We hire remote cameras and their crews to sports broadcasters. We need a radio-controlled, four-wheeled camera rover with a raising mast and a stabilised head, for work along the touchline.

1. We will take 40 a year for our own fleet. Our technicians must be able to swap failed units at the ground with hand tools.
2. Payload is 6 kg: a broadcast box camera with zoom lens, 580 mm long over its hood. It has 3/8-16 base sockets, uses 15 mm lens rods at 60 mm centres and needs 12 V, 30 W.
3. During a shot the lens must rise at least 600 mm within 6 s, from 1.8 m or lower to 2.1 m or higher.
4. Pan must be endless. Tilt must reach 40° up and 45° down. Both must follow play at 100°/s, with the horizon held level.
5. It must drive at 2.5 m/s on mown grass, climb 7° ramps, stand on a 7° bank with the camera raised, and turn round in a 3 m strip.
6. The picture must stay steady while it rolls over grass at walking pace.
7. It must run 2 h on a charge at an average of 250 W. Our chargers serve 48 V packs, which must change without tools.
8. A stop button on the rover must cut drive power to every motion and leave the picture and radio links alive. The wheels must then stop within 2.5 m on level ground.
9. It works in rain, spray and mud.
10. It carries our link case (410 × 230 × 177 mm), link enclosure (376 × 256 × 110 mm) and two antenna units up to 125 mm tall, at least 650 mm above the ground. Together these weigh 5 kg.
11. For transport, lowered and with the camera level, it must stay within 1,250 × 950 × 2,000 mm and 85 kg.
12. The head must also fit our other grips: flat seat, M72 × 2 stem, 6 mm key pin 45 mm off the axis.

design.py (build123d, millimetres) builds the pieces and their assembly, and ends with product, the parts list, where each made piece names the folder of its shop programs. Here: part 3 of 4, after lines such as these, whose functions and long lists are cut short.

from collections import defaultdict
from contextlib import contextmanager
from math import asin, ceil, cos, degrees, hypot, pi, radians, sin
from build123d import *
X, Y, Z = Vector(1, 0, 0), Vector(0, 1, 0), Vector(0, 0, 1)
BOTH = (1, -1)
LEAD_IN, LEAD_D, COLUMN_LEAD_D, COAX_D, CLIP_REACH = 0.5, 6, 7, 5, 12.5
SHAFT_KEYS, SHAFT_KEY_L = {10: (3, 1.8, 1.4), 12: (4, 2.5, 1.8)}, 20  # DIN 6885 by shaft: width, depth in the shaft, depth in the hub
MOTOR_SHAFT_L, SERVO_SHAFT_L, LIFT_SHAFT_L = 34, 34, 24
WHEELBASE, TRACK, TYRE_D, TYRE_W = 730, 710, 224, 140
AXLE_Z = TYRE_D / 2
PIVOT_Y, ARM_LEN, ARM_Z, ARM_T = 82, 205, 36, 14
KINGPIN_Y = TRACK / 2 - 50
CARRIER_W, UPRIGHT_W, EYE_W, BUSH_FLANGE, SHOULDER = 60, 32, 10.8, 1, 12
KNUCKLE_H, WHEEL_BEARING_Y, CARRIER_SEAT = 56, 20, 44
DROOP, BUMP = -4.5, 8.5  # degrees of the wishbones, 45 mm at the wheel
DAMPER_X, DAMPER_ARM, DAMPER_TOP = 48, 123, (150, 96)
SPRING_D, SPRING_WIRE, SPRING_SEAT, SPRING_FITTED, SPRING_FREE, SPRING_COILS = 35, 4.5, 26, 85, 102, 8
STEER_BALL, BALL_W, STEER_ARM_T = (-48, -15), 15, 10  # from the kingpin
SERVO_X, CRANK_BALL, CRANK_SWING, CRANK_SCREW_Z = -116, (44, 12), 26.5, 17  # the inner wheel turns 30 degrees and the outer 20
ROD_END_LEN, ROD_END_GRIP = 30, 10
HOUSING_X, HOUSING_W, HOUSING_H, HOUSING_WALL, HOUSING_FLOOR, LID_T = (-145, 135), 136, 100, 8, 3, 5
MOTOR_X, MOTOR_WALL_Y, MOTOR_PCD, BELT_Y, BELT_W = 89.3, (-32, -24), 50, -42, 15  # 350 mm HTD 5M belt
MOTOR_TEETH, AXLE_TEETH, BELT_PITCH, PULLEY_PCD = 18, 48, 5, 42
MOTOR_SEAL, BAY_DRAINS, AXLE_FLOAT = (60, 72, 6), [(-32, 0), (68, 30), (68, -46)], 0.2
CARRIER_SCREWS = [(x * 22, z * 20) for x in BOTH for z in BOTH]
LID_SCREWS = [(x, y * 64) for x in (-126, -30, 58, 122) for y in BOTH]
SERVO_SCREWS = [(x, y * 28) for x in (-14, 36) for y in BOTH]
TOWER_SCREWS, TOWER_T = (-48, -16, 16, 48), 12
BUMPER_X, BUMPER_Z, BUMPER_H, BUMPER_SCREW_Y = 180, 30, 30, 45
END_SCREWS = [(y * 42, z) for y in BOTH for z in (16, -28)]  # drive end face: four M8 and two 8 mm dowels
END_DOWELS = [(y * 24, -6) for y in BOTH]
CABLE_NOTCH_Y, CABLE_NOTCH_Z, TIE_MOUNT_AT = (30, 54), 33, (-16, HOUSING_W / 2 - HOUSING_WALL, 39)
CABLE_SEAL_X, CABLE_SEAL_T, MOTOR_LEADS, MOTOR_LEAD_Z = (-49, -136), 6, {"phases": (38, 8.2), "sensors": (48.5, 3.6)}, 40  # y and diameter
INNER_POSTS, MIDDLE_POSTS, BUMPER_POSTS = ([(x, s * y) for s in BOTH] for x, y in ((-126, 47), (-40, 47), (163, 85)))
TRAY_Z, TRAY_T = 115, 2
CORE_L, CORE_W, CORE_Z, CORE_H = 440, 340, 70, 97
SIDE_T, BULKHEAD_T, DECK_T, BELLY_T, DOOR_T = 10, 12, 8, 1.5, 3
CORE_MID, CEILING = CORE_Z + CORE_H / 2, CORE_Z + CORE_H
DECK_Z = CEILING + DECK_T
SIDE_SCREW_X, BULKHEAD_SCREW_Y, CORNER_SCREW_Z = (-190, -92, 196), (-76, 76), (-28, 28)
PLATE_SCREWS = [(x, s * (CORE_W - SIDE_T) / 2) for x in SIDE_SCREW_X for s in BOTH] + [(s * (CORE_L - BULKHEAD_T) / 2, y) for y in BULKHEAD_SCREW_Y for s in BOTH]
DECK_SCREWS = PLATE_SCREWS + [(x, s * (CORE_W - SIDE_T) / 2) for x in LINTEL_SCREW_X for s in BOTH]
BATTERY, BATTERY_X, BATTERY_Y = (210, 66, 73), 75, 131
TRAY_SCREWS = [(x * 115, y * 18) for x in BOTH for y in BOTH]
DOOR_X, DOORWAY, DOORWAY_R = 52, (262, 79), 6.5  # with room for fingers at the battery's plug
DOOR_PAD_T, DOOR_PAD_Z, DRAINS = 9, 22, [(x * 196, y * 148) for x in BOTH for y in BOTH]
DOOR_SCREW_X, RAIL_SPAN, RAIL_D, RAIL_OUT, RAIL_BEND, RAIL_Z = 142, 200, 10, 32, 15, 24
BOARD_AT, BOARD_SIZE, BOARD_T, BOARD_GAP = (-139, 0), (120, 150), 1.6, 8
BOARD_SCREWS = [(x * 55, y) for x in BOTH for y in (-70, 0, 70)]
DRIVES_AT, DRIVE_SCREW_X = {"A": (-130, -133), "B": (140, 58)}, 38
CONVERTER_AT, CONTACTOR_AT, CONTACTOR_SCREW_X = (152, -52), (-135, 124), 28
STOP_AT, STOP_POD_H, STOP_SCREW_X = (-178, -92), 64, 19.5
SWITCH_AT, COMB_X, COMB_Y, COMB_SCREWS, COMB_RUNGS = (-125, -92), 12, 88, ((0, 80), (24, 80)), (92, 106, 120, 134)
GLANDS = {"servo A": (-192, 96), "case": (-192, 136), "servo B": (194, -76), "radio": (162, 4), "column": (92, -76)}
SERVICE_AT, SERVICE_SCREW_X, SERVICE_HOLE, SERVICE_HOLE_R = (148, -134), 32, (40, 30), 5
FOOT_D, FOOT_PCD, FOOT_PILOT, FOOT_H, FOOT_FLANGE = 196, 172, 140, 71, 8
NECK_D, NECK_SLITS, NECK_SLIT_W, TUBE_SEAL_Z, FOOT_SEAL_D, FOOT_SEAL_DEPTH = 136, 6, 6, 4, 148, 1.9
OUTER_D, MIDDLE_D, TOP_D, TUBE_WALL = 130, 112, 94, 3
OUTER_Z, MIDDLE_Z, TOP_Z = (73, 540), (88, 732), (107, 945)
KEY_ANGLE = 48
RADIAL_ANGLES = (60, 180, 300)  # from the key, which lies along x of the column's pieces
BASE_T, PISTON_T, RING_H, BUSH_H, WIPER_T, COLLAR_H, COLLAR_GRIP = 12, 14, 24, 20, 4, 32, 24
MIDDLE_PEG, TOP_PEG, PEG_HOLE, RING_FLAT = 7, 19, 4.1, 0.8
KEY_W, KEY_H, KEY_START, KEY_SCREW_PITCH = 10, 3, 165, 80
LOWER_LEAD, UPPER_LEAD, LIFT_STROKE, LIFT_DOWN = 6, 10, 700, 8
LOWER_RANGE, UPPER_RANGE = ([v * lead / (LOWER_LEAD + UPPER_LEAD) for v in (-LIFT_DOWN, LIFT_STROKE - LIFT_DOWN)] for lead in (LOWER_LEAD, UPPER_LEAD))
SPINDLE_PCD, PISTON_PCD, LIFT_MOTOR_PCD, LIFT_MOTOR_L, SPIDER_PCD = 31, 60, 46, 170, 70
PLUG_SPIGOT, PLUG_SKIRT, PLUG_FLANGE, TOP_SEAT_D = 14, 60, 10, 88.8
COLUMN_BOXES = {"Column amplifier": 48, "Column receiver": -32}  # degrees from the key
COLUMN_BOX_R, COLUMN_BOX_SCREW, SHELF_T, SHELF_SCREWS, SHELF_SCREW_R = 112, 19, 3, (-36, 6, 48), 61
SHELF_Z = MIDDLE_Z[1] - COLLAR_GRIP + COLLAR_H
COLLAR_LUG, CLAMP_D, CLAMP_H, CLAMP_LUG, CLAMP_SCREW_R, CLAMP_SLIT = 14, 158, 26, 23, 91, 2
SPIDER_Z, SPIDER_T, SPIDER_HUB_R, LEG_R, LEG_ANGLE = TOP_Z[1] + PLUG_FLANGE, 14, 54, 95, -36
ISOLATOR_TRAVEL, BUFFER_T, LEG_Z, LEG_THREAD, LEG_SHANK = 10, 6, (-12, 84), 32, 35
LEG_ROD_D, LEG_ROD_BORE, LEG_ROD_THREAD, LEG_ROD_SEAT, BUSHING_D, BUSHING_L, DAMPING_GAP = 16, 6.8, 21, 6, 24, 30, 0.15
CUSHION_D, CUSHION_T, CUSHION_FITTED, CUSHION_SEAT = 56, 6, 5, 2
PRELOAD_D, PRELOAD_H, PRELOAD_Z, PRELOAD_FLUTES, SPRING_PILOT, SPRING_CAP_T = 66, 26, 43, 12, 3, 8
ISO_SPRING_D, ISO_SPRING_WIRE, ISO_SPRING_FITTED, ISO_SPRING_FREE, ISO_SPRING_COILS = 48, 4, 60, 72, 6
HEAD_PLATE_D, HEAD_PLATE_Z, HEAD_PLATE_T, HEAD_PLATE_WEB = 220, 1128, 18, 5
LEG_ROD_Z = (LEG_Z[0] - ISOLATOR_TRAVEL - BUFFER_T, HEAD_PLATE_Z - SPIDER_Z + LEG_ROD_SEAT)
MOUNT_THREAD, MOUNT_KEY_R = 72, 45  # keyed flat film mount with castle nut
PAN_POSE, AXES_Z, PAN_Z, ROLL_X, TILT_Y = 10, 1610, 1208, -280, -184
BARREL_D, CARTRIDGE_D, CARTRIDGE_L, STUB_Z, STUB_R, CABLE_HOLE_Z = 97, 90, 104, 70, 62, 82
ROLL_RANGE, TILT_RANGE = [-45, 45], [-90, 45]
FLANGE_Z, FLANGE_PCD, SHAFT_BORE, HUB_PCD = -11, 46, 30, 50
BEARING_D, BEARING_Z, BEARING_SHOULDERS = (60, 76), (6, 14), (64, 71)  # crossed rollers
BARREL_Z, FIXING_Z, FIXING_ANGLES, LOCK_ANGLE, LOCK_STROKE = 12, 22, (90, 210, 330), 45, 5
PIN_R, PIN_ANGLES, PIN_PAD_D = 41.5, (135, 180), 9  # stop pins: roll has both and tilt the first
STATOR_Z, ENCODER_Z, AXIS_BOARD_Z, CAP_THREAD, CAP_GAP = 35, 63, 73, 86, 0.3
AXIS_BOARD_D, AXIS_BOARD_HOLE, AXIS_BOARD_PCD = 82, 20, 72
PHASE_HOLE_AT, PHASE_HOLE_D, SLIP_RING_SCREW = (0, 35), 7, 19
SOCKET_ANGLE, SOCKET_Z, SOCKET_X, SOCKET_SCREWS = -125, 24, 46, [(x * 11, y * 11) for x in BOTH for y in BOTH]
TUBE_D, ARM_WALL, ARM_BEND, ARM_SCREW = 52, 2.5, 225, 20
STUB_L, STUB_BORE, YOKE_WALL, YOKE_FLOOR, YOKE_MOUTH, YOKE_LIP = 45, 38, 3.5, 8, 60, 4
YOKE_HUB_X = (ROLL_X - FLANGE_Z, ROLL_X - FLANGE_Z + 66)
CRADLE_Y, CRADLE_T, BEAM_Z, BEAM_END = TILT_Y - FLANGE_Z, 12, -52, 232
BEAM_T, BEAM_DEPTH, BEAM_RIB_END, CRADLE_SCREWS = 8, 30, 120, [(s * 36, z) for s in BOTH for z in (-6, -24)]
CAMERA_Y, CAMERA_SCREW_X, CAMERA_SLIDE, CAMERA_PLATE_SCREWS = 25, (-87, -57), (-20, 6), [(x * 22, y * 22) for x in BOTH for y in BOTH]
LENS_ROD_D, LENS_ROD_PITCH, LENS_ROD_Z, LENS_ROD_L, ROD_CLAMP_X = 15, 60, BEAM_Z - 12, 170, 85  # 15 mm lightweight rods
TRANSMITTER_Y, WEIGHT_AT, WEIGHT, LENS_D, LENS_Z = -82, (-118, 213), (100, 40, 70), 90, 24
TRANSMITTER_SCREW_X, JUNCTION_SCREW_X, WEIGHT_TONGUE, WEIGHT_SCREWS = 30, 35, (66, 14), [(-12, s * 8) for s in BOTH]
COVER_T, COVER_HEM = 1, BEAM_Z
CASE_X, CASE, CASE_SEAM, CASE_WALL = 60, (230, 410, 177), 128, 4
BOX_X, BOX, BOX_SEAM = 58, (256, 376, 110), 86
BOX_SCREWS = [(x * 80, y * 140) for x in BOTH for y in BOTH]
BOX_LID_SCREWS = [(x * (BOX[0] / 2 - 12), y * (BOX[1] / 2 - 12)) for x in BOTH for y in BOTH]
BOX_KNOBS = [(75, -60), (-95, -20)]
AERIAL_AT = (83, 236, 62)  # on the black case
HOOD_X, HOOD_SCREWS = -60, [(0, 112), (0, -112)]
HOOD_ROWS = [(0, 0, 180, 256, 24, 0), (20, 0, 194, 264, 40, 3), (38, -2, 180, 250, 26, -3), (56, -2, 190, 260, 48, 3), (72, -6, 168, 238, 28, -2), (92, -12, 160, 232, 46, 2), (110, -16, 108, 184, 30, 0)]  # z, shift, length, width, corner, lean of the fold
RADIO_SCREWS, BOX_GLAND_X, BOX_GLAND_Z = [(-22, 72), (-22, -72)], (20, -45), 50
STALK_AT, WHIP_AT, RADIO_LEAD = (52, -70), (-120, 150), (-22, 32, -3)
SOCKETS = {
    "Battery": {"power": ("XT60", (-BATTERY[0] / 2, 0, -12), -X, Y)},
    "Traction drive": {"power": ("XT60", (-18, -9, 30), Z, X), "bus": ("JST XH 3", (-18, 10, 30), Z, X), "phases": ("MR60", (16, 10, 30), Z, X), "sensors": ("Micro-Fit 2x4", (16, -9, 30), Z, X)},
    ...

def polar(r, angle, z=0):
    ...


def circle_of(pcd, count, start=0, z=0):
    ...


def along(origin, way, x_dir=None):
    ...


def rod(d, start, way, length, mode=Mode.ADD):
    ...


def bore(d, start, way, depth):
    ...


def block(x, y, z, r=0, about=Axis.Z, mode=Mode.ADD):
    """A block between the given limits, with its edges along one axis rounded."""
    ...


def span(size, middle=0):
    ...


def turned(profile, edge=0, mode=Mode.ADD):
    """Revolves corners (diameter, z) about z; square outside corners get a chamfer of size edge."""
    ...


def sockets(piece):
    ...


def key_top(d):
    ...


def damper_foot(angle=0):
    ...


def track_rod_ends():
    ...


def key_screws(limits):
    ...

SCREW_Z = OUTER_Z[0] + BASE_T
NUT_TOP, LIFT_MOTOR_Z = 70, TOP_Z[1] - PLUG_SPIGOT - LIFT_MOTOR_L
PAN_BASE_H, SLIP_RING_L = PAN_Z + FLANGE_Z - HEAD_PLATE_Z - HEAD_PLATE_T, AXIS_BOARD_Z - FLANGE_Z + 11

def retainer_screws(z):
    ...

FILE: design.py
def make_radio_hood():
    with BuildPart() as hood:
        for wall, mode in ((0, Mode.ADD), (2.5, Mode.SUBTRACT)):
            for z, shift, long, wide, r, lean in HOOD_ROWS:
                with BuildSketch(Plane((shift, 0, z - wall * (z > 80)), x_dir=X, z_dir=(0, sin(radians(lean)), cos(radians(lean))))):
                    RectangleRounded(long - 2 * wall, wide - 2 * wall, r - wall)
            loft(ruled=True, mode=mode)
        for x, y in HOOD_SCREWS:
            block(span(14, x), span(22, y * 1.035), (0, 12))
            bore(5, (x, y, 0), Z, 10)
    return hood.part


def make_control_radio():
    with BuildPart() as radio:
        block((-52, 8), span(170), (0, 56), 6)
        for x, y in RADIO_SCREWS:
            bore(4, (x, y, 0), Z, 10)
        rod(12, RADIO_LEAD, Z, 3)
        sockets("Control radio")
    return radio.part


def make_stalk_aerial():
    with BuildPart() as aerial:
        turned([(0, -14), (12, -14), (12, 0), (26, 0), (26, 10), (18, 14), (18, 150), (13, 152), (13, 238), (40, 242), (44, 296), (0, 298)])
    return aerial.part


def make_whip_aerial():
    with BuildPart() as aerial:
        turned([(0, -14), (12, -14), (12, 0), (22, 0), (22, 10), (14, 14), (12, 150), (0, 150)])
        rod(10, (-24, 0, 150), X, 48)
    return aerial.part


# The build: where each copy lies, on which body, how it is joined, and in which order it goes in.
# Screws in metal, wheel discs and joint caps are set with medium thread locker, which also seals their holes.
# Housing lids and joint cartridges are bedded in non-setting sealant.

PLACES, BODIES, STEPS = defaultdict(list), defaultdict(list, frame=[]), [[]]
JOINS, JOINTS, LOOPS, COUPLES, STOPS, SPRINGS, DRIVES, WHEELS = ([] for _ in range(8))
ENDS = {"A": Rot(0, 0, 180) * Pos(WHEELBASE / 2, 0, AXLE_Z), "B": Pos(WHEELBASE / 2, 0, AXLE_Z)}
COLUMN = Rot(0, 0, KEY_ANGLE)
SPIDER = Pos(0, 0, SPIDER_Z) * Rot(0, 0, LEG_ANGLE)
PAN_BASE = Pos(0, 0, HEAD_PLATE_Z + HEAD_PLATE_T) * Rot(0, 0, SOCKET_ANGLE)
HEAD = Pos(0, 0, AXES_Z) * Rot(0, 0, PAN_POSE)
CARTRIDGES = {"pan": HEAD * along((0, 0, PAN_Z - AXES_Z), Z, -X), "head roll": HEAD * along((ROLL_X, 0, 0), -X, -Z), "tilt": HEAD * along((0, TILT_Y, 0), -Y, -X)}
BLACK_CASE = ENDS["A"] * Pos(CASE_X, 0, TRAY_Z + TRAY_T)
PALE_BOX = ENDS["A"] * Pos(BOX_X, 0, TRAY_Z + TRAY_T + CASE[2])
RADIO_TRAY = ENDS["B"] * Pos(0, 0, TRAY_Z)
CLIPS = [COLUMN * along((0, -d / 2 - 10 - COLLAR_LUG, top - COLLAR_GRIP + COLLAR_H / 2), -Y, X) * Rot(0, 0, lean) for d, top, lean in ((OUTER_D, OUTER_Z[1], 20), (MIDDLE_D, MIDDLE_Z[1], 50))]
CLIPS.append(SPIDER * along((-SPIDER_HUB_R, 0, SPIDER_T / 2), -X, -Y))
FLIP = Rot(180, 0, 0)


def point(frame, *at):
    return (frame * Pos(Vector(*at))).position


def heading(frame, way=Z):
    return point(frame, way) - frame.position


def under_deck(x, y, drop=0):
    return Pos(x, y, CEILING - drop) * FLIP


def place(piece, at, body="frame"):
    PLACES[piece].append(at)
    BODIES[body].append(f"{piece}-{len(PLACES[piece])}")
    return BODIES[body][-1]


def put(copies, way, travel=50):
    first = not any("put" in step for step in STEPS[-1])
    STEPS[-1].append({"put": copies} if first else {"put": copies, "from": way, "travel": travel})
    return copies


def fit(piece, at, body="frame", way=Z, travel=50, **joins):
    """One copy, which comes from `way` in its own frame."""
    copy, = put([place(piece, at, body)], heading(at, way), travel)
    JOINS.extend([copy, other, how] for how, other in joins.items())
    return copy


def fit_all(piece, spots, body="frame", travel=30, aside=None, **joins):
    """Copies that come along their own z; `aside` leads on out of a closed room."""
    names = []
    for at in spots:
        names.append(fit(piece, at, body, Z, travel, **joins))
        if aside:
            STEPS[-1][-1] = {"put": names[-1:], "path": [heading(at) * travel, aside]}
    return names


@contextmanager
def bench(name, way, travel):
    STEPS.append([])
    yield
    steps = STEPS.pop()
    STEPS[-1].append({"group": name, "steps": steps})
    put(["@" + name], way, travel)


def joint(name, kind, on, at, axis, limits=None, **words):
    """The body that a joint moves has the joint's name."""
    JOINTS.append({"name": name, "type": kind, "on": on, "moves": name, "at": at, "axis": axis, **({"range": limits} if limits else {}), **words})
    return name


def drive(name, by, rated, peak, speed, brake=False):
    DRIVES.append({"joint": name, "by": by, "rated": rated, "peak": peak, "speed": speed, "brake": brake})


def fit_bearing(name, at, fixed, turning, way, travel):
    return put([place(name + " outer ring", at, fixed), place(name + " inner ring", at, turning)], heading(at, way), travel)


def fit_key(d, motor_at, shaft_length, body):
    fit(f"Shaft key {SHAFT_KEYS[d][0]}", motor_at * Pos(0, 0, -shaft_length), body, X, 10)


def lock_hub(d, hub_at, z, body):
    fit("Set screw M5x6", hub_at * along((key_top(d) + 6, 0, z), X), body)


def build_core():
    # Deck, bulkheads and side plates are bedded in adhesive sealant and screwed; they never part again.
    deck = fit("Deck", Pos(0, 0, CEILING))
    bulkheads = [fit("Bulkhead", Rot(0, 0, turn) * Pos((CORE_L - BULKHEAD_T) / 2, 0, CORE_MID), way=-Z, glue=deck) for turn in (180, 0)]
    for s in BOTH:
        plate = fit("Side plate", Pos(0, s * (CORE_W - SIDE_T) / 2, CORE_MID) * Rot(90 - 90 * s, 0, 0), way=Y, glue=deck)
        JOINS.extend([plate, bulkhead, "glue"] for bulkhead in bulkheads)
        fit_all("Button screw M5x20", [along((x * (CORE_L - BULKHEAD_T) / 2, s * CORE_W / 2, CORE_MID + z), s * Y) for x in BOTH for z in CORNER_SCREW_Z])
    fit_all("Button screw M4x16", [Pos(x, y, DECK_Z) for x, y in DECK_SCREWS])


def build_carrier(end, s):
    """It slides over the differential's bearing, which it centres before the drive shaft comes."""
    side = ENDS[end] * Rot(90 - 90 * s, 0, 0)
    with bench(f"carrier {end}{1 + (s < 0)}", heading(side, Y), 60):
        carrier = fit("Pivot carrier", side)
        fit("Shaft seal", side * along((0, 72, 0), Y, X), press=carrier)
    fit_all("Cap screw M5x20", [side * along((x, PIVOT_Y - 2, z), Y) for x, z in CARRIER_SCREWS])


def build_corner(end, s, case, gear):
    tag, frame = f"{end}{1 + (s < 0)}", ENDS[end]
    side = frame * Rot(90 - 90 * s, 0, 0)
    out, ahead, kingpin = heading(side, Y), heading(frame, X), side * Pos(0, KINGPIN_Y, 0)

    def axle(y):
        return side * along((0, y, 0), Y, X)

    def pivot(y, z):
        return point(frame, 0, s * (PIVOT_Y + y), z)

    inner, outer, tyre = axle(KINGPIN_Y - ARM_LEN), axle(KINGPIN_Y), axle(TRACK / 2)
    lower = joint(f"suspension {tag}", "hinge", "frame", pivot(0, -ARM_Z), ahead * s, [DROOP, BUMP])
    upright = joint(f"upright {tag}", "hinge", lower, pivot(ARM_LEN, -ARM_Z), ahead * s)
    upper = joint(f"upper wishbone {tag}", "hinge", "frame", pivot(0, ARM_Z), ahead * s)
    knuckle = joint(f"kingpin {tag}", "hinge", upright, outer.position, Z)
    wheel = joint(f"wheel {tag}", "hinge", knuckle, tyre.position, Y)
    half = joint(f"side gear {tag}", "hinge", "frame", axle(50).position, Y)
    inner_cross = joint(f"inner cross {tag}", "hinge", half, inner.position, X)
    shaft = joint(f"drive shaft {tag}", "hinge", inner_cross, inner.position, Z)
    outer_cross = joint(f"outer cross {tag}", "hinge", shaft, outer.position, Z)
    LOOPS.append({"between": [upper, upright], "at": pivot(ARM_LEN, ARM_Z), "axis": X})
    LOOPS.extend({"between": [outer_cross, wheel], "at": outer.position + X * 7 * pin, "axis": X} for pin in BOTH)
    if s > 0:
        COUPLES.append({"follows": f"axle {end}", "drive": half, "ratio": 1, "between": [case, gear], "unit": True})  # the case turns at the mean of both side gears
    with bench(f"corner {tag}", out, 60):
        hub_carrier = fit("Knuckle", kingpin, knuckle)
        rings = [fit_bearing("Wheel bearing", axle(KINGPIN_Y + WHEEL_BEARING_Y + y), knuckle, wheel, Z, 30) for y in (0, 9)]
        fit("Wheel bearing circlip", axle(KINGPIN_Y + WHEEL_BEARING_Y + 18.05), knuckle, snap=hub_carrier)
        jointed = put([place("Inner yoke", inner, half), place("Joint cross", inner, inner_cross), place("Drive shaft", inner, shaft), place("Joint cross", outer, outer_cross), place("Stub axle", outer, wheel)], -out, 110)
        for outer_ring, inner_ring in rings:
            JOINS.extend([[outer_ring, hub_carrier, "press"], [inner_ring, jointed[-1], "press"]])
        with bench(upright, -out, 260):
            c_hub = fit("Upright", kingpin, upright)
            fit_all("Pivot bush", [kingpin * along((0, 0, z * (KNUCKLE_H / 2 + BUSH_FLANGE + 0.1)), -z * Z) for z in BOTH], upright, 12, press=c_hub)
        fit_all("Shoulder screw", [kingpin * along((0, 0, z * KNUCKLE_H / 2), z * Z) for z in BOTH], knuckle)
        for piece, z, body in (("Lower wishbone", -ARM_Z, lower), ("Upper wishbone", ARM_Z, upper)):
            at = frame * Pos(0, s * PIVOT_Y, z) * Rot(90 - 90 * s, 0, 0)
            with bench(f"{piece.lower()} set {tag}", Z * z / ARM_Z, 30):
                arm = fit(piece, at, body)
                fit_all("Pivot bush", [at * along((x * (w / 2 + BUSH_FLANGE + 0.1), y, 0), -x * X) for y, w in ((0, CARRIER_W), (ARM_LEN, UPRIGHT_W)) for x in BOTH], body, 12, press=arm)
            fit_all("Shoulder screw", [at * along((x * UPRIGHT_W / 2, ARM_LEN, 0), x * X) for x in BOTH], upright)
    fit_all("Shoulder screw", [side * along((x * CARRIER_W / 2, PIVOT_Y, z * ARM_Z), x * X) for x in BOTH for z in BOTH], travel=24)


def build_damper_and_wheel(end, s):
    tag, frame = f"{end}{1 + (s < 0)}", ENDS[end]
    ahead, lower, knuckle, wheel = heading(frame, X), f"suspension {tag}", f"kingpin {tag}", f"wheel {tag}"
    foot, top = (point(frame, DAMPER_X + SHOULDER / 2, s * y, z) for y, z in ((damper_foot().Y, damper_foot().Z), DAMPER_TOP))
    strut = along(foot, top - foot, ahead)
    barrel = joint(f"damper {tag}", "hinge", "frame", top, X)
    stem = joint(f"damper rod {tag}", "slide", barrel, foot, heading(strut))
    LOOPS.append({"between": [stem, lower], "at": foot, "axis": X})
    with bench(f"coil-over {tag}", ahead, 40):
        halves = put([place("Damper rod", strut, stem), place("Damper body", strut, barrel)], ahead)
        spring = fit("Road spring", strut * Pos(0, 0, SPRING_SEAT), barrel, -Z, 125)
        fit("Spring cup", strut, stem, X, 40)
    SPRINGS.append({"copy": spring, "from": [barrel, point(strut, 0, 0, SPRING_SEAT + SPRING_FITTED)], "to": [stem, point(strut, 0, 0, SPRING_SEAT)]})
    STOPS.extend({"joint": lower, "at": limit, "between": halves} for limit in (DROOP, BUMP))
    for eye, on in ((top, "frame"), (foot, lower)):
        fit("Shoulder screw", along(eye - ahead * SHOULDER / 2, ahead), on, travel=26)

    inner, outer = (point(frame, p.X, s * p.Y, p.Z) for p in track_rod_ends())
    line = (outer - inner).normalized()
    link = joint(f"track rod {tag}", "ball", f"steering {end}", inner, line)
    LOOPS.append({"between": [link, knuckle], "at": outer, "type": "ball"})
    with bench(link, heading(frame, s * Y), 300):
        fit("Track rod", along((inner + outer) / 2, line), link)
        for centre, way, on in ((inner, -line, f"steering {end}"), (outer, line, knuckle)):
            at = along(centre, way, Z.cross(way))
            fit("Jam nut", at * Pos(0, 0, -ROD_END_LEN - 3.2), link)
            put([place("Rod end", at, link), place("Rod end ball", at, on)], way)
    fit("Cap screw M6x25", along(inner - Z * BALL_W / 2, -Z), f"steering {end}")
    fit("Cap screw M6x25", along(outer + Z * BALL_W / 2, Z), knuckle)

    at = frame * Rot(90 - 90 * s, 0, 0) * along((0, TRACK / 2, 0), Y, X)
    with bench(wheel, heading(at), 120):
        rim = fit("Rim", at, wheel)
        fit("Wheel hub", at, wheel, -Z, 70, glue=rim)
        WHEELS.append([wheel, fit("Left tyre" if at.position.Y > 0 else "Right tyre", at, wheel, travel=150, glue=rim)])
    fit("Wheel washer", at * Pos(0, 0, 7), wheel, travel=70)
    fit("Wheel nut", at * Pos(0, 0, 10), wheel, travel=70)
    fit("Wheel disc", at, wheel, travel=60)


def build_drive_end(end):
    # Raised, the rover tips at about 0.37 g along and, with its roll on the springs, 0.33 g across. From lift height and steering angles
    # the controller limits torque, speed and lock to 0.2 g raised and 0.25 g lowered (1.2 and 1.35 m/s at full lock), less the slope
    # that its tilt sensor reads; within this the pan motor holds its one-sided arm at no more than rated torque.
    # In a stop or a loss of power the spring brakes give 9.6 N m an axle: 0.23 g, 2 m from full speed, and a hold on 13 degrees.
    frame = ENDS[end]

    def across(x, y, x_dir=X):
        return frame * along((x, y, 0), Y, x_dir)

    axle = joint(f"axle {end}", "hinge", "frame", frame.position, Y)
    rotor = joint(f"traction motor {end}", "hinge", "frame", point(frame, MOTOR_X, 0, 0), Y)
    steering = joint(f"steering {end}", "hinge", "frame", point(frame, SERVO_X, 0, 40), Z, [-CRANK_SWING, CRANK_SWING])
    with bench(f"drive end {end}", heading(frame, X), 40):
        housing = fit("Drive housing", frame)
        fit_all("Dowel 8x20", [frame * along((HOUSING_X[0] + 11, y, z), -X) for y, z in END_DOWELS], press=housing)
        at = across(MOTOR_X, MOTOR_WALL_Y[1], Z)
        motor = put([place("Traction motor", at), place("Traction motor shaft", at, rotor)], heading(at), 140)
        fit_all("Button screw M5x16", [at * along(p, -Z) for p in circle_of(MOTOR_PCD, 4, 0, -8)], travel=60)
        fit_key(10, at, MOTOR_SHAFT_L, rotor)
        at = across(MOTOR_X, BELT_Y, Z)
        pinion = fit("Motor pulley", at, rotor, -Z)
        lock_hub(10, at, -12.5, rotor)
        with bench(f"differential {end}", Z, 110):
            case, *gears = put([place("Differential", across(0, 0), axle)] + [place("Side gear", frame * Rot(90 - 90 * s, 0, 0) * along((0, 0, 0), Y, X), f"side gear {end}{1 + (s < 0)}") for s in BOTH], Z)
            pulley = fit("Axle pulley", across(0, BELT_Y), axle, -Z)
            fit_all("Cap screw M4x16", [across(0, BELT_Y) * along(p, -Z) for p in circle_of(PULLEY_PCD, 4, 45, -0.5)], axle)
            for s in BOTH:
                _, inner_ring = fit_bearing("Axle bearing", frame * along((0, s * 50, 0), s * Y, X), "frame", axle, Z, 20)
                JOINS.append([inner_ring, case, "press"])
        belt = place("Drive belt", across(0, BELT_Y))
        STEPS[-1].append({"put": [belt], "in_place": "wound"})  # the endless belt is looped over both pulleys while the differential still lies loose
        COUPLES.append({"follows": rotor, "drive": axle, "between": [pinion, pulley], "belt": belt})
        drive(axle, motor, 10, 25, 1540, True)  # 3 m/s
        fit("Motor seal", across(MOTOR_X, HOUSING_W / 2 - MOTOR_SEAL[2]), travel=60, glue=housing)
        fit("Tie mount", frame * along(TIE_MOUNT_AT, -Y, X), travel=10, glue=housing)
        for x in CABLE_SEAL_X:
            fit("Cable seal", frame * along((x - CABLE_SEAL_T / 2, 0, 0), X, Y), way=Y, travel=25, glue=housing)
        fit("Belt plug", frame * along((MOTOR_X, -HOUSING_W / 2, 0), -Y), snap=housing)
        for s in BOTH:
            build_carrier(end, s)
        for s, gear in zip(BOTH, gears):
            build_corner(end, s, case, gear)
        with bench(f"lid {end}", Z, 60):
            lid = frame * Pos(0, 0, HOUSING_H / 2)
            fit("Housing lid", lid)
            fit("Shock tower", lid * Pos(DAMPER_X - TOWER_T / 2, 0, LID_T))
            fit_all("Button screw M5x12", [lid * along((DAMPER_X - TOWER_T / 2, y, 0), -Z) for y in TOWER_SCREWS])
            at = lid * Pos(SERVO_X, 0, LID_T)
            drive(steering, put([place("Steering servo", at), place("Steering servo shaft", at, steering)], Z), 15, 22, 90)
            fit_all("Button screw M4x8", [at * Pos(x, y, 4) for x, y in SERVO_SCREWS])
            fit_key(12, at, SERVO_SHAFT_L, steering)
            at = frame * Pos(SERVO_X, 0, STEER_ARM_T / 2 + BALL_W)
            fit("Steering crank", at, steering, -Z)
            lock_hub(12, at, CRANK_SCREW_Z, steering)
        fit_all("Button screw M4x12", [lid * Pos(x, y, LID_T) for x, y in LID_SCREWS])
        for s in BOTH:
            build_damper_and_wheel(end, s)
        fit("Bumper", frame * Pos(BUMPER_X, 0, BUMPER_Z), way=X)
        fit_all("Cap screw M6x25", [frame * along((BUMPER_X - 28, s * BUMPER_SCREW_Y, BUMPER_Z), X) for s in BOTH], travel=60)
    fit_all("Cap screw M8x25", [frame * along((HOUSING_X[0] - BULKHEAD_T, y, z), -X) for y, z in END_SCREWS], aside=-Z * 110)

def build_column():
    def level(z):
        return COLUMN * Pos(0, 0, z)

    def round_about(d, z):
        return [COLUMN * along(polar(d / 2, angle, z), polar(1, angle)) for angle in RADIAL_ANGLES]

    def slide_on(name, d, limits, peg, body):
        with bench(f"{name.lower()} stage", Z, 900):
            fit(f"{name} tube", level(limits[0]), body)
            fit(f"{name} key", level(limits[0] + KEY_START) * Pos(d / 2, 0, 0), body, X)
            fit_all("Key screw", [COLUMN * along((d / 2 + KEY_H, 0, limits[0] + KEY_START + z), X) for z in key_screws(limits)], body)
            fit(f"{name} guide ring", level(limits[0]), body, -Z)
        fit_all("Button screw M4x10", round_about(d, limits[0] + peg), body)

    def close_mouth(name, d, top, body):
        fit(f"{name} mouth bush", level(top - BUSH_H), body, travel=460)
        fit(f"{name} wiper", level(top), body, travel=460)
        fit(f"{name} collar", level(top - COLLAR_GRIP), body, travel=460)
        fit_all("Button screw M4x16", round_about(d + 20, top - BUSH_H / 2), body)

    middle = joint("lower lift stage", "slide", "frame", (0, 0, OUTER_Z[1]), Z, LOWER_RANGE)
    top = joint("lift", "slide", middle, (0, 0, MIDDLE_Z[1]), Z, UPPER_RANGE)
    hollow = joint("lift screw", "hinge", middle, (0, 0, SCREW_Z + 16), Z)
    rotor = joint("lift motor", "hinge", top, (0, 0, LIFT_MOTOR_Z), Z)
    with bench("column", Z, 130):
        spindle, screw, head, nut, shaft = put([place(piece, level(SCREW_Z), body) for piece, body in (("Lift spindle", "frame"), ("Hollow screw", hollow), ("Screw bearing", middle), ("Lift nut", top), ("Lift shaft", rotor))], Z)
        for name, at, body in (("Middle piston", level(MIDDLE_Z[0]), middle), ("Top piston", level(TOP_Z[0] + TOP_PEG + PISTON_T / 2) * FLIP, top)):
            fit(name, at, body, -Z, 660)
            fit_all("Cap screw M5x14", [at * along(p, -Z) for p in circle_of(PISTON_PCD, 3, 0, 6)], body)
        with bench("keyed lift motor", Z, 50):
            motor = put([place("Lift motor", level(LIFT_MOTOR_Z), top), place("Lift motor shaft", level(LIFT_MOTOR_Z), rotor)], Z)
            fit_key(10, level(LIFT_MOTOR_Z), LIFT_SHAFT_L, rotor)
        lock_hub(10, level(LIFT_MOTOR_Z), -15, rotor)
        slide_on("Top", TOP_D, TOP_Z, TOP_PEG, top)
        slide_on("Middle", MIDDLE_D, MIDDLE_Z, MIDDLE_PEG, middle)
        fit("Lift base", level(OUTER_Z[0]), way=-Z)
        fit_all("Button screw M4x10", [COLUMN * along(p, -Z) for p in circle_of(SPINDLE_PCD, 3, 0, OUTER_Z[0] + 7)])
        fit("Outer tube", level(OUTER_Z[0]), travel=900)
        fit_all("Button screw M4x10", round_about(OUTER_D, OUTER_Z[0] + BASE_T / 2))
        with bench("foot", Z, 820):
            foot = fit("Column foot", level(DECK_Z))
            fit("Tube seal", level(DECK_Z + TUBE_SEAL_Z), way=-Z, travel=15)
            fit("Foot seal", level(DECK_Z + FOOT_SEAL_DEPTH / 2), way=-Z, travel=15)
        fit("Foot clamp", level(DECK_Z + FOOT_H), travel=740, clamp=foot)
        fit_all("Button screw M4x16", round_about(CLAMP_D, DECK_Z + FOOT_H + CLAMP_H / 2))
        fit("Cap screw M6x25", COLUMN * along((9, -CLAMP_SCREW_R, DECK_Z + FOOT_H + CLAMP_H / 2), X))
        close_mouth("Outer", OUTER_D, OUTER_Z[1], "frame")
        close_mouth("Middle", MIDDLE_D, MIDDLE_Z[1], middle)
        fit("Motor neck seal", level(TOP_Z[1] - PLUG_SPIGOT + 1.8), top)
        fit("Top plug", level(TOP_Z[1] - PLUG_SPIGOT), top, travel=90, glue="Top tube-1")
        fit_all("Button screw M4x10", round_about(TOP_D, TOP_Z[1] - PLUG_SPIGOT / 2), top)
        fit_all("Cap screw M5x16", [COLUMN * Pos(p) for p in circle_of(LIFT_MOTOR_PCD, 3, 60, SPIDER_Z - 16)], top, 40)
    fit_all("Cap screw M8x16", [COLUMN * Pos(p) for p in circle_of(FOOT_PCD, 6, 0, DECK_Z + FOOT_FLANGE)])
    with bench("column boxes", heading(COLUMN, X), 80):
        fit("Box shelf", level(SHELF_Z), middle)
        for name, angle in COLUMN_BOXES.items():
            at = level(SHELF_Z) * Rot(0, 0, angle) * Pos(COLUMN_BOX_R, 0, 0)
            fit(name, at * Pos(0, 0, SHELF_T), middle)
            for s in BOTH:
                fit("Box knob" if s * angle > 0 else "Button screw M4x10", at * along((0, s * COLUMN_BOX_SCREW, 0), -Z), middle)
    fit_all("Button screw M4x10", [COLUMN * Pos(polar(SHELF_SCREW_R, angle, SHELF_Z + SHELF_T)) for angle in SHELF_SCREWS], middle)
    COUPLES.append({"follows": hollow, "drive": top, "ratio": -360 / UPPER_LEAD, "between": [screw, nut], "unit": True})
    COUPLES.append({"follows": middle, "drive": hollow, "ratio": -LOWER_LEAD / 360, "between": [spindle, screw], "unit": True})
    COUPLES.append({"follows": rotor, "drive": hollow, "ratio": 1, "between": [shaft, screw], "unit": True})
    STOPS.extend({"joint": top, "at": limit, "between": [nut, other]} for limit, other in zip(UPPER_RANGE, (head, screw)))
    drive(top, motor, 960, 1900, 75, True)  # both stages referred to the upper one's travel; at the head this is 600 N and 120 mm/s


def build_isolator():
    sprung = joint("isolator", "slide", "lift", SPIDER.position, Z, [-ISOLATOR_TRAVEL, ISOLATOR_TRAVEL])  # the half degree that it rocks on its cushions is no joint
    fit("Spider", SPIDER, "lift")
    fit_all("Cap screw M6x25", [SPIDER * Pos(p) for p in circle_of(SPIDER_PCD, 3, 60, SPIDER_T)], "lift")
    for k, p in enumerate(circle_of(2 * LEG_R, 3), 1):
        leg = SPIDER * Pos(p)
        low_seat, high_seat, rod_foot = (leg * Pos(0, 0, z) for z in (PRELOAD_Z, PRELOAD_Z + ISO_SPRING_FITTED, LEG_ROD_Z[0]))
        fit("Leg cushion", leg * Pos(0, 0, SPIDER_T - CUSHION_SEAT), "lift", travel=15)
        with bench(f"leg {k}", Z, 40):
            barrel = fit("Damper barrel", leg, "lift")
            fit_all("Ball bushing", [leg * along((0, 0, z), way) * Pos(0, 0, -BUSHING_L - LEAD_IN) for z, way in zip(LEG_Z, (-Z, Z))], "lift", 40, press=barrel)
        fit("Leg cushion", leg * Pos(0, 0, CUSHION_SEAT) * FLIP, "lift", travel=20)
        fit("Barrel nut", leg * Pos(0, 0, CUSHION_SEAT - CUSHION_FITTED) * FLIP, "lift", travel=20)
        fit("Preload ring", low_seat, "lift", travel=80)
        spring = fit("Isolator spring", low_seat, "lift")
        fit("Isolator rod", rod_foot, sprung, travel=140)
        with bench(f"spring cap {k}", Z, 100):
            cup = fit("Spring seat", high_seat, sprung)
            bump = fit("Isolator buffer", high_seat * Pos(0, 0, -SPRING_PILOT) * FLIP, sprung, glue=cup)
        fit("Rod sleeve", high_seat * Pos(0, 0, SPRING_CAP_T), sprung, travel=80)
        rebound = fit("Isolator buffer", rod_foot, sprung, -Z, 20)
        fit("Stop washer", rod_foot * FLIP, sprung, travel=20, glue=rebound)
        fit("Button screw M8x20", rod_foot * FLIP * Pos(0, 0, 1.5), sprung, travel=25)
        SPRINGS.append({"copy": spring, "from": ["lift", low_seat.position], "to": [sprung, high_seat.position]})
    STOPS.extend({"joint": sprung, "at": s * ISOLATOR_TRAVEL, "between": [buffer, barrel]} for s, buffer in ((-1, bump), (1, rebound)))
    fit("Head plate", SPIDER * Pos(0, 0, HEAD_PLATE_Z - SPIDER_Z), sprung)
    fit_all("Button screw M8x20", [Pos(p) for p in circle_of(2 * LEG_R, 3, LEG_ANGLE, HEAD_PLATE_Z + HEAD_PLATE_T - 5)], sprung)


def build_cartridge(name, outside, inside, shaft_at, pins=0):
    """A direct-drive joint: its housing lies on one body, its shaft on the other. The bearing is changed from the front, by screws alone."""
    at = CARTRIDGES[name]
    housing = fit("Motor housing", at, outside)
    fit_bearing("Joint bearing", at * Pos(0, 0, BEARING_Z[0]), outside, inside, -Z, 20)
    retainer = fit("Bearing retainer", at, outside, -Z)
    fit_all("Cap screw M3x10", [at * along(p, -Z) for p in retainer_screws(3.2)], outside)
    pads = []
    for angle in PIN_ANGLES[:pins]:
        pin = fit("Dowel 5x12", at * along(polar(PIN_R, angle, BEARING_Z[0]), -Z), outside, press=retainer)
        pads.append(fit("Stop pad", at * along(polar(PIN_R, angle), -Z), outside, glue=pin))
    shaft = fit("Joint shaft" if pins else "Pan shaft", shaft_at, inside, -Z)
    with bench(f"{name} rotor", heading(at), 110):
        hub = fit("Rotor hub", shaft_at, inside)
        rotor = fit("Joint rotor", at * Pos(0, 0, STATOR_Z - 2), inside, glue=hub)
        fit("Encoder ring", at * Pos(0, 0, ENCODER_Z), inside, glue=hub)
    fit_all("Cap screw M5x25", [shaft_at * along(p, -Z) for p in circle_of(HUB_PCD, 4, 0, FLANGE_Z + 6)], inside, 40)
    stator = fit("Joint stator", at * Pos(0, 0, STATOR_Z), outside, travel=90, glue=housing)
    fit("Board carrier", at, outside, travel=60, glue=housing)
    fit("Axis board", at * Pos(0, 0, AXIS_BOARD_Z), outside)
    fit_all("Board screw", [at * Pos(p) for p in circle_of(AXIS_BOARD_PCD, 3, 60, AXIS_BOARD_Z + BOARD_T)], outside)
    drive(name, [stator, rotor], 2.4, 7, 120)
    return shaft, pads


def fix_cartridge(name, outside):
    """Screws it into its barrel, and gives the place of the lock's hole."""
    *screws, lock = (CARTRIDGES[name] * along(polar(BARREL_D / 2, angle, FIXING_Z), polar(1, angle)) for angle in (*FIXING_ANGLES, LOCK_ANGLE))
    fit_all("Button screw M4x10", screws, outside, 15)
    return lock


def build_limited_axis(name, outside, limits, pins):
    """Roll or tilt: it ends on padded pins, and is locked level for transport and while the camera is changed."""
    with bench(f"{name} unit", heading(CARTRIDGES[name], -Z), 120):
        shaft, pads = build_cartridge(name, outside, name, CARTRIDGES[name], pins)
    STOPS.extend({"joint": name, "at": limit, "between": [shaft, pad]} for limit, pad in zip(limits, (pads[0], pads[-1])))
    at = fix_cartridge(name, outside)
    lock = f"{name} lock"
    halves = put([place("Lock body", at, outside), place("Lock pin", at, lock)], heading(at), 20)
    joint(lock, "slide", outside, at.position, heading(at, -Z), [0, LOCK_STROKE], holds_by=halves)
    STOPS.extend({"joint": lock, "at": limit, "between": halves} for limit in (0, LOCK_STROKE))


def build_head():
    joint("pan", "hinge", "isolator", (0, 0, PAN_Z), Z)
    joint("head roll", "hinge", "pan", CARTRIDGES["head roll"].position, heading(HEAD, X), ROLL_RANGE)
    joint("tilt", "hinge", "head roll", CARTRIDGES["tilt"].position, heading(HEAD, -Y), TILT_RANGE)  # the head's own range; with this long lens the controller stops 50 down, clear of the pan drum
    with bench("pan unit", Z, 40):
        build_cartridge("pan", "pan", "isolator", PAN_BASE * Pos(0, 0, PAN_BASE_H - FLANGE_Z))
        base = fit("Pan base", PAN_BASE, "isolator", -Z)
        roof = PAN_BASE * Pos(0, 0, PAN_BASE_H - 8)
        fit_all("Cap screw M6x20", [roof * along(p, -Z) for p in circle_of(FLANGE_PCD, 4, 45)], "isolator", 90)
        _, brushes = put([place("Slip ring body", roof, "isolator"), place("Slip ring rotor", roof, "pan")], -Z, 170)
        JOINS.append([brushes, "Axis board-1", "glue"])  # a soft bead of silicone, which is cut to change the slip ring
        fit_all("Cap screw M3x8", [roof * along((0, s * SLIP_RING_SCREW, -3), -Z) for s in BOTH], "isolator", 80)
        socket = PAN_BASE * along((SOCKET_X, 0, SOCKET_Z), X, Y)
        fit("Head socket", socket, "isolator")
        fit_all("Cap screw M3x8", [socket * Pos(x, y, 3) for x, y in SOCKET_SCREWS], "isolator")
        fit("Dowel 6x12", PAN_BASE * along((-MOUNT_KEY_R, 0, 8), -Z), "isolator", press=base)
    fit("Castle nut", PAN_BASE * Pos(0, 0, -HEAD_PLATE_WEB) * FLIP, "isolator", travel=25)
    with bench("arm", Z, 120):
        tube = fit("Arm tube", HEAD * Pos(-STUB_R, 0, PAN_Z + STUB_Z - AXES_Z), "pan")
        for at in (CARTRIDGES["pan"], CARTRIDGES["head roll"]):
            fit("Arm lug", at, "pan", -X, 60, glue=tube)
            fit_all("Button screw M4x8", [at * along((STUB_R + ARM_SCREW, s * TUBE_D / 2, STUB_Z), s * Y) for s in BOTH], "pan")
    fit("Set screw M10x10", fix_cartridge("pan", "pan"), "pan", travel=15)  # the endless axis has no lock, and its hole is plugged
    build_limited_axis("head roll", "pan", ROLL_RANGE, 2)
    fit("Yoke", HEAD, "head roll", X)
    fit_all("Cap screw M6x20", [CARTRIDGES["head roll"] * along(p, -Z) for p in circle_of(FLANGE_PCD, 4, 45, FLANGE_Z - YOKE_FLOOR)], "head roll", 90)
    build_limited_axis("tilt", "head roll", TILT_RANGE, 1)

    beam, lens = HEAD * Pos(0, 0, BEAM_Z), HEAD * Pos(0, CAMERA_Y, 0)
    fit("Cradle side", HEAD * Pos(0, CRADLE_Y, 0), "tilt", Y)
    fit_all("Cap screw M6x16", [CARTRIDGES["tilt"] * along(p, -Z) for p in circle_of(FLANGE_PCD, 4, 45, FLANGE_Z - 5.5)], "tilt")
    at = HEAD * along((0, CRADLE_Y + CRADLE_T, 0), Y, X)
    with bench("sealed junction box", heading(at), 30):
        fit("Junction box", at, "tilt")
        fit("Junction seal", at * Pos(0, 0, 0.75), "tilt", -Z)
    fit_all("Button screw M4x12", [at * Pos(s * JUNCTION_SCREW_X, 0, 4) for s in BOTH], "tilt")
    fit("Cradle beam", beam, "tilt", Y)
    fit_all("Cap screw M6x25", [beam * along((x, CRADLE_Y, z), -Y) for x, z in CRADLE_SCREWS], "tilt")
    fit("Video transmitter", beam * Pos(0, TRANSMITTER_Y, 0), "tilt")
    fit_all("Button screw M4x16", [beam * along((s * TRANSMITTER_SCREW_X, TRANSMITTER_Y, -BEAM_T), -Z) for s in BOTH], "tilt", 50)
    fit("Counterweight", beam * Pos(0, WEIGHT_AT[1], 0), "tilt")
    fit_all("Cap screw M6x20", [beam * along((x, WEIGHT_AT[1] + y, -BEAM_T), -Z) for x, y in WEIGHT_SCREWS], "tilt")
    with bench("camera set", Z, 60):
        fit("Camera plate", lens * Pos(0, 0, BEAM_Z), "tilt")
        fit("Camera", lens, "tilt")
        fit_all("Camera screw", [lens * along((x, 0, BEAM_Z), -Z) for x in CAMERA_SCREW_X], "tilt")
        for piece in ("Lens", "Lens hood"):
            fit(piece, lens * along((0, 0, LENS_Z), X, Y), "tilt")
        clamp = lens * Pos(ROD_CLAMP_X, 0, LENS_ROD_Z)
        fit("Rod clamp", clamp, "tilt", -Z)
        fit_all("Cap screw M5x25", [clamp * along((0, s * 10, -4), -Z) for s in BOTH], "tilt", 40)
        support = fit("Lens support", clamp * Pos(140, 0, 0), "tilt", -Z)
        for s in BOTH:
            fit("Lens rod", clamp * along((-10, s * LENS_ROD_PITCH / 2, 0), X), "tilt", travel=180, glue=support)
            fit("Set screw M5x8", clamp * along((0, s * (LENS_ROD_PITCH / 2 + LENS_ROD_D / 2 + 8), 0), s * Y), "tilt")
    fit_all("Cap screw M5x16", [lens * along((x, y, BEAM_Z - BEAM_T), -Z) for x, y in CAMERA_PLATE_SCREWS], "tilt")


def build_electrics():
    fit_all("Board post", [under_deck(BOARD_AT[0] + x, y) for x, y in BOARD_SCREWS], travel=110)
    fit("Vehicle board", under_deck(*BOARD_AT, BOARD_GAP), travel=110)
    fit_all("Cap screw M3x6", [under_deck(BOARD_AT[0] + x, y, BOARD_GAP + BOARD_T) for x, y in BOARD_SCREWS], travel=12)
    for piece, (x, y), reach in (*[("Traction drive", at, DRIVE_SCREW_X) for at in DRIVES_AT.values()], ("Converter", CONVERTER_AT, DRIVE_SCREW_X), ("Contactor", CONTACTOR_AT, CONTACTOR_SCREW_X)):
        fit(piece, under_deck(x, y), travel=110)
        fit_all("Button screw M4x10", [under_deck(x + s * reach, y, 3) for s in BOTH])
    fit("Pod seal", Pos(*STOP_AT, DECK_Z + 0.75))
    with bench("stop button", Z, 30):
        fit("Stop pod", Pos(*STOP_AT, DECK_Z))
        fit_all("Insert M4", [along((STOP_AT[0] + s * STOP_SCREW_X, STOP_AT[1], DECK_Z), -Z) for s in BOTH], press="Stop pod-1")
        fit("Stop button", Pos(*STOP_AT, DECK_Z + STOP_POD_H))
        fit("Stop button nut", Pos(*STOP_AT, DECK_Z + STOP_POD_H - 3) * FLIP, travel=70)
    fit_all("Button screw M4x16", [under_deck(STOP_AT[0] + s * STOP_SCREW_X, STOP_AT[1]) for s in BOTH])
    for name, (x, y) in GLANDS.items():
        fit("Column gland" if name == "column" else "Cable gland", Pos(x, y, DECK_Z), travel=12)
    for turn in (0, 180):
        fit("Cable comb", Rot(0, 0, turn) * Pos(0, 0, CEILING), way=-Z, travel=110)
        fit_all("Button screw M4x10", [Rot(0, 0, turn) * under_deck(x, y, 4) for x, y in COMB_SCREWS])
    fit("Power switch", Pos(*SWITCH_AT, DECK_Z), travel=32)
    fit("Cover gasket", Pos(*SERVICE_AT, DECK_Z), glue="Deck-1")
    fit("Service cover", Pos(*SERVICE_AT, DECK_Z))
    fit_all("Cap screw M4x12", [Pos(SERVICE_AT[0] + s * SERVICE_SCREW_X, SERVICE_AT[1], DECK_Z + 5) for s in BOTH])
    for s in BOTH:
        at = Pos(BATTERY_X, s * BATTERY_Y, CORE_MID)
        fit("Battery tray", at * Rot(0, 0, 90 - 90 * s), way=-Z, travel=110)
        fit_all("Button screw M4x12", [under_deck(BATTERY_X + x, s * BATTERY_Y + y, 5) for x, y in TRAY_SCREWS])
        with bench(f"battery pack {1 + (s < 0)}", s * Y, 80):
            battery = fit("Battery", at)
            fit("Battery strap", at * along((0, s * BATTERY[1] / 2, 0), s * Y, X), glue=battery)
        at = along((DOOR_X, s * CORE_W / 2, CORE_MID), s * Y, -s * X)
        with bench(f"door {1 + (s < 0)}", s * Y, 30):
            door = fit("Battery door", at)
            fit("Side rail", at * Pos(0, RAIL_Z, DOOR_T))
            fit_all("Button screw M5x12", [at * along((x * RAIL_SPAN / 2, RAIL_Z, 0), -Z) for x in BOTH])
            fit_all("Door pad", [at * Pos(0, z * DOOR_PAD_Z, 0) * FLIP for z in BOTH], glue=door)
            fit("Door gasket", at * FLIP, glue=door)
        fit_all("Thumb screw", [at * Pos(x * DOOR_SCREW_X, 0, DOOR_T) for x in BOTH])


def build_cases():
    lid_top = HOUSING_H / 2 + LID_T
    fit_all("Tray post", [ENDS["A"] * Pos(x, y, lid_top) for x, y in MIDDLE_POSTS] + [ENDS["B"] * Pos(x, y, lid_top) for x, y in INNER_POSTS + MIDDLE_POSTS])
    fit_all("Bumper post", [ENDS["A"] * Pos(x, y, BUMPER_Z + BUMPER_H / 2) for x, y in BUMPER_POSTS])
    fit("Case tray", ENDS["A"] * Pos(0, 0, TRAY_Z))
    fit("Case base", BLACK_CASE)
    for piece, z in (("Case washer", CASE_WALL), ("Button screw M5x16", CASE_WALL + 1.2)):
        fit_all(piece, [BLACK_CASE * Pos(x - CASE_X, y, z) for x, y in MIDDLE_POSTS + BUMPER_POSTS], travel=150)
    fit("Case lid", BLACK_CASE)
    fit("Link box", PALE_BOX)
    fit("Data link", PALE_BOX * Pos(0, 0, 3), travel=90)
    fit_all("Button screw M5x12", [PALE_BOX * Pos(x, y, 3 + TRAY_T) for x, y in BOX_SCREWS])
    fit_all("Coax gland", [PALE_BOX * along((x, BOX[1] / 2, BOX_GLAND_Z), Y) for x in BOX_GLAND_X], travel=12)
    fit("Cable gland", PALE_BOX * along((-BOX[0] / 2, -GLANDS["case"][1], BOX_GLAND_Z), -X), travel=12)
    at = BLACK_CASE * Pos(*AERIAL_AT)
    fit("Link aerial", at, way=Y)
    fit_all("Button screw M5x16", [at * along((-24, -15, z), Y) for z in (7, 23)])
    with bench("radio", Z, 30):
        fit("Radio tray", RADIO_TRAY)
        fit("Control radio", RADIO_TRAY * Pos(HOOD_X, 0, TRAY_T))
        fit_all("Button screw M4x10", [RADIO_TRAY * along((HOOD_X + x, y, 0), -Z) for x, y in RADIO_SCREWS])
        for piece, (x, y) in (("Stalk aerial", STALK_AT), ("Whip aerial", WHIP_AT)):
            fit(piece, RADIO_TRAY * Pos(x, y, TRAY_T))
            fit("Aerial nut", RADIO_TRAY * Pos(x, y, 0) * FLIP)
    fit_all("Button screw M5x12", [RADIO_TRAY * Pos(x, y, TRAY_T) for x, y in INNER_POSTS + MIDDLE_POSTS])
    with bench("radio hood", Z, 80):
        fit("Radio hood", RADIO_TRAY * Pos(HOOD_X, 0, TRAY_T))
        fit_all("Insert M4", [RADIO_TRAY * along((HOOD_X + x, y, TRAY_T), -Z) for x, y in HOOD_SCREWS], press="Radio hood-1")
    fit_all("Button screw M4x10", [RADIO_TRAY * along((HOOD_X + x, y, 0), -Z) for x, y in HOOD_SCREWS], travel=15)


def build_clips():
    for at, body in zip(CLIPS, ("frame", "lower lift stage", "lift")):
        fit("Lead clip", at, body, travel=15)
        fit("Button screw M5x10", at * Pos(0, 0, 1.6), body, travel=15)


def close_up():
    for name, body in (("pan", "pan"), ("head roll", "pan"), ("tilt", "head roll")):
        fit("Pan cap" if name == "pan" else "Joint cap", CARTRIDGES[name] * Pos(0, 0, CARTRIDGE_L), body, travel=20)
    fit("Yoke plug", HEAD * along((YOKE_HUB_X[1], 0, 0), X), "head roll", travel=15, snap="Yoke-1")
    hem = HEAD * Pos(0, CAMERA_Y, COVER_HEM)
    tape = fit("Cover tape", HEAD * Pos(-90, CAMERA_Y, LENS_Z + 56), "tilt", glue="Camera-1")
    cover = fit("Rain cover", hem, "tilt", travel=180, glue=tape)  # hook-and-loop tape, which pulls off
    fit("Lens skirt", hem * FLIP, "tilt", travel=60, sew=cover)  # sewn along one hem and closed with hook-and-loop tape along the other
    fit("Link box lid", PALE_BOX)
    fit_all("Cap screw M4x16", [PALE_BOX * Pos(x, y, BOX_SEAM + 6) for x, y in BOX_LID_SCREWS], travel=40)
    fit_all("Star knob", [PALE_BOX * Pos(x, y, BOX[2]) for x, y in BOX_KNOBS])
    fit("Belly plate", Pos(0, 0, CORE_Z - BELLY_T), way=-Z)
    fit_all("Button screw M4x10", [Pos(x, y, CORE_Z - BELLY_T) * FLIP for x, y in PLATE_SCREWS])


build_core()
build_drive_end("A")
build_drive_end("B")
build_column()
build_isolator()
build_head()
build_electrics()
build_cases()
build_clips()
close_up()


# Wiring
#
# VBAT      48 V 40 A  two batteries, each fused at 20 A on the vehicle board
# VDRIVE    48 V 40 A  VBAT through the contactor, whose coil lies in series with the stop button
#   DRIVE_A, DRIVE_B  20 A  the traction drives; each reaches its motor by a phase lead, and encoder and brake by a sensor lead
#   STEER   5 A  both steering servos, by the servo leads
#   LIFT    5 A  the lift motor with its own drive, encoder and brake, by the column lead
#   HEAD    7.5 A  the bridges of the three axis boards, by column lead, head lead (16 A plug), and two 5 A ways each of slip ring and
#                  board plugs; an axis takes 0.7 A at rated torque and 5.7 A at its peak, and the three share a limit of 10 A
#           So the stop button takes the power from all eight drives.
# SWITCHED  48 V 5 A  VBAT through the power switch: logic, converter and, fused at 1 A, stop button and contactor coil
# CONVERTED 24 V 5 A  from the converter; it stays on in a stop and feeds no motor
#   +24V    3 A  the logic and encoders of the axis boards, and the junction box
#   RADIO, CASE  1 A each  control radio and data link
# +12V      12 V 4 A  from the junction box: camera and video transmitter

HARNESSES = []
BUS_COLOURS, PHASE_COLOURS = ("red", "black", "yellow", "green"), ("blue", "yellow", "red")
BUS = ("+24V", "GND", "CANH", "CANL")
HEAD_BUS, HEAD_COLOURS = (*BUS, "HEAD", "HEAD", "GND", "GND"), (*BUS_COLOURS, "orange", "orange", "black", "black")
HEAD_PLUG = ("+24V", "CANH", "CANL", "HEAD", "GND")  # M12 L-coded, IEC 61076-2-111: supplies on 1 and 4, ground on the leading FE contact
LAST_OPEN_STEP = "Button screw M5x10-3"


def frame_of(copy):
    piece, number = copy.rsplit("-", 1)
    return PLACES[piece][int(number) - 1]


def end(copy, by, at, out, row=None, **words):
    """An end on a piece, given in that piece's frame."""
    frame = frame_of(copy)
    return {"on": copy, "by": by, "at": point(frame, at), "out": heading(frame, out), **({"row": heading(frame, row)} if row else {}), **words}


def plug(copy, socket, **words):
    return end(copy, *SOCKETS[copy.rsplit("-", 1)[0]][socket], **words)


def header(ref, board="Vehicle board-1", **words):
    return {"board": board, "ref": ref, "keyed": "label", **words}


def gland(copy, way=1):
    return {"by": copy, "at": point(frame_of(copy), 0, 0, 17), "along": heading(frame_of(copy)) * way}


def deck_gland(name):
    return gland("Column gland-1" if name == "column" else f"Cable gland-{list(GLANDS).index(name) + 1}")


def clip(number):
    return {"by": f"Lead clip-{number}", "at": point(CLIPS[number - 1], -CLIP_REACH, 0, COLUMN_LEAD_D / 2 + 2.4), "along": heading(CLIPS[number - 1], Y)}


def comb(side, rung, d):
    return {"tie": f"Cable comb-{1 + (side < 0)}", "at": (side * COMB_X, side * (COMB_Y - d / 2 - 0.2), COMB_RUNGS[rung]), "along": X}


def wires(nets, size, amps, colours=BUS_COLOURS):
    return {"wires": [[net, f"a.{pin}", f"b.{pin}", f"{size} {colour}", 0.05 if "CAN" in net else amps] for pin, (net, colour) in enumerate(zip(nets, colours), 1)]}


def cable(kind, d, nets=(), amps=0.1, colours=BUS_COLOURS):
    cores = [[net, str(pin), str(pin), colour, 0.05 if "CAN" in net else amps] for pin, (net, colour) in enumerate(zip(nets, colours), 1)]
    return {"cables": [{"kind": kind, "d": d, "from": "a", "to": "b", **({"cores": cores} if cores else {"amps": amps})}]}


def hybrid(kind, d, cores):
    return {"cables": [{"kind": kind, "d": d, "from": "a", "to": "b", "cores": cores}]}


def lead(name, a, way, b, conductors, cover=None, after=LAST_OPEN_STEP):
    """One lead from a to b; its way lists free lengths, points and holds."""
    holds = {f"h{k}": item for k, item in enumerate(way) if isinstance(item, dict)}
    via = ["a", *(f"h{k}" if isinstance(item, dict) else item for k, item in enumerate(way)), "b"]
    HARNESSES.append({"name": name, "after": after, "ends": {"a": a, "b": b}, "holds": holds, "runs": [{"via": via, **({"cover": cover} if cover else {})}], **conductors})


def within(frame, *points):
    return [point(frame, p) for p in points]


def wire_core():
    power = ("black", "red")
    for k, s in enumerate(BOTH, 1):
        lead(f"Battery lead {k}", header(f"J{k}"), [135, (-96, s * 84, 100), (-72, s * 124, 102)], plug(f"Battery-{k}", "power"), wires(("GND", f"BAT{k}"), "AWG14 silicone", 20, power))
    studs = {str(k): point(frame_of("Contactor-1"), -s * 11, 0, 46) for k, s in enumerate(BOTH, 1)}
    lead("Contactor lead", header("J3"), [120, (-119, 45, 98), (-122, 72, 104)], end("Contactor-1", "ring M5", (0, 0, 46), Y, Z, pins=studs), wires(("VDRIVE", "VBAT"), "AWG12 silicone", 35, ("orange", "red")))
    lead("Coil lead", header("J15"), [100, (-166, 60, 128), (-165, 88, 140)], end("Contactor-1", "lead", polar(21, 120, 20), polar(1, 120)), wires(("RUN", "COIL"), "AWG24", 0.1))
    lead("Stop lead", header("J14"), [110, (-179, -74, 128), (*STOP_AT, 160)], end("Stop button-1", "solder", (0, 0, -44), -Z, X, pitch=6), wires(("RUN", "STOP"), "AWG22", 0.1, ("orange", "red")))
    lead("Switch lead", header("J16"), [95, (-118, -66, 112)], end("Power switch-1", "solder", (0, 0, -28), -Z, X, pitch=6), wires(("SWITCHED", "AUX"), "AWG20", 3, ("orange", "red")))
    lead("Converter lead", header("J13"), [175, (-115, -32, 100), (-70, -60, 110), comb(-1, 2, 5), 150, (45, -72, 130), (90, -52, 148)], end("Converter-1", "lead", (-32, 0, 15), -X, Y), wires(("CONVERTED", "GND", "GND", "SWITCHED"), "AWG20", 5, ("yellow", "black", "black", "red")), "braid")


def wire_drive_ends():
    sensors = ("+5V", "GND", "ENC_A", "ENC_B", "ENC_Z", "TEMP", "BRAKE+", "BRAKE-")
    rainbow = (*BUS_COLOURS, "white", "grey", "brown", "blue")
    ways = {
        "A": {"power": [105, (-140, -90, 96)], "bus": [145, (-160, -85, 108), (-166, -130, 106)], "phases": [370, (-186, -34, 130), (-165, -50, 86), (-125, -110, 82)], "sensors": [335, (-192, -52, 136), (-186, -76, 100), (-140, -108, 90)]},
        "B": {"power": [190, (-115, 66, 88), (-60, 76, 86), comb(1, 0, 7.5), 135, (95, 70, 94)], "bus": [200, (-140, 74, 118), (-60, 84, 130), comb(1, 3, 3), 140, (95, 52, 112)], "phases": [260, (188, 34, 130), (178, 36, 96)], "sensors": [260, (191, 50, 134), (184, 66, 102)]},
    }
    for k, (name, power, bus) in enumerate((("A", "J4", "J6"), ("B", "J5", "J7")), 1):
        unit, motor, way = f"Traction drive-{k}", f"Traction motor-{k}", ways[name]
        lead(f"Drive lead {name}", header(power), way["power"], plug(unit, "power"), wires(("GND", f"DRIVE_{name}"), "AWG14 silicone", 20, ("black", "red")))
        lead(f"Drive bus {name}", header(bus), way["bus"], plug(unit, "bus"), wires(BUS[1:], "AWG24", 0.05, BUS_COLOURS[1:]), "twisted")
        for socket, tied, conductors in (("phases", 47.5, wires("UVW", "AWG14 silicone", 21, PHASE_COLOURS)), ("sensors", 53.5, wires(sensors, "AWG26 PTFE", 0.4, rainbow))):
            tie = {"tie": f"Tie mount-{k}", "at": point(ENDS[name], TIE_MOUNT_AT[0], tied, TIE_MOUNT_AT[2]), "along": heading(ENDS[name], -X)}
            length, *in_core = way[socket]
            notches = within(ENDS[name], *[(x, MOTOR_LEADS[socket][0], MOTOR_LEAD_Z) for x in (*CABLE_SEAL_X, HOUSING_X[0] - BULKHEAD_T / 2)])
            lead(f"Motor {socket} {name}", plug(motor, socket), [80, tie, length, *notches, *in_core], plug(unit, socket, after=LAST_OPEN_STEP), conductors, "braid", f"Belt plug-{k}")
    for k, (name, ref, inside, outside) in enumerate((("A", "J8", [140, (-186, 78, 112)], [165, (-190, 68, 238), (-186, 24, 208)]), ("B", "J9", [165, (-86, 40, 104), (-45, 76, 106), comb(1, 1, LEAD_D), 340, (70, 55, 100), (110, 5, 92), (180, -64, 104)], [150, (192, -52, 236), (186, -18, 206)])), 1):
        lead(f"Servo lead {name}", header(ref, fitted_in_place=True), [*inside, deck_gland(f"servo {name}"), *outside], end(f"Steering servo-{k}", "lead", (-30, 0, 30), -X), cable("4x0.5 twisted-pair cable", LEAD_D, ("STEER", *BUS[1:]), 2))
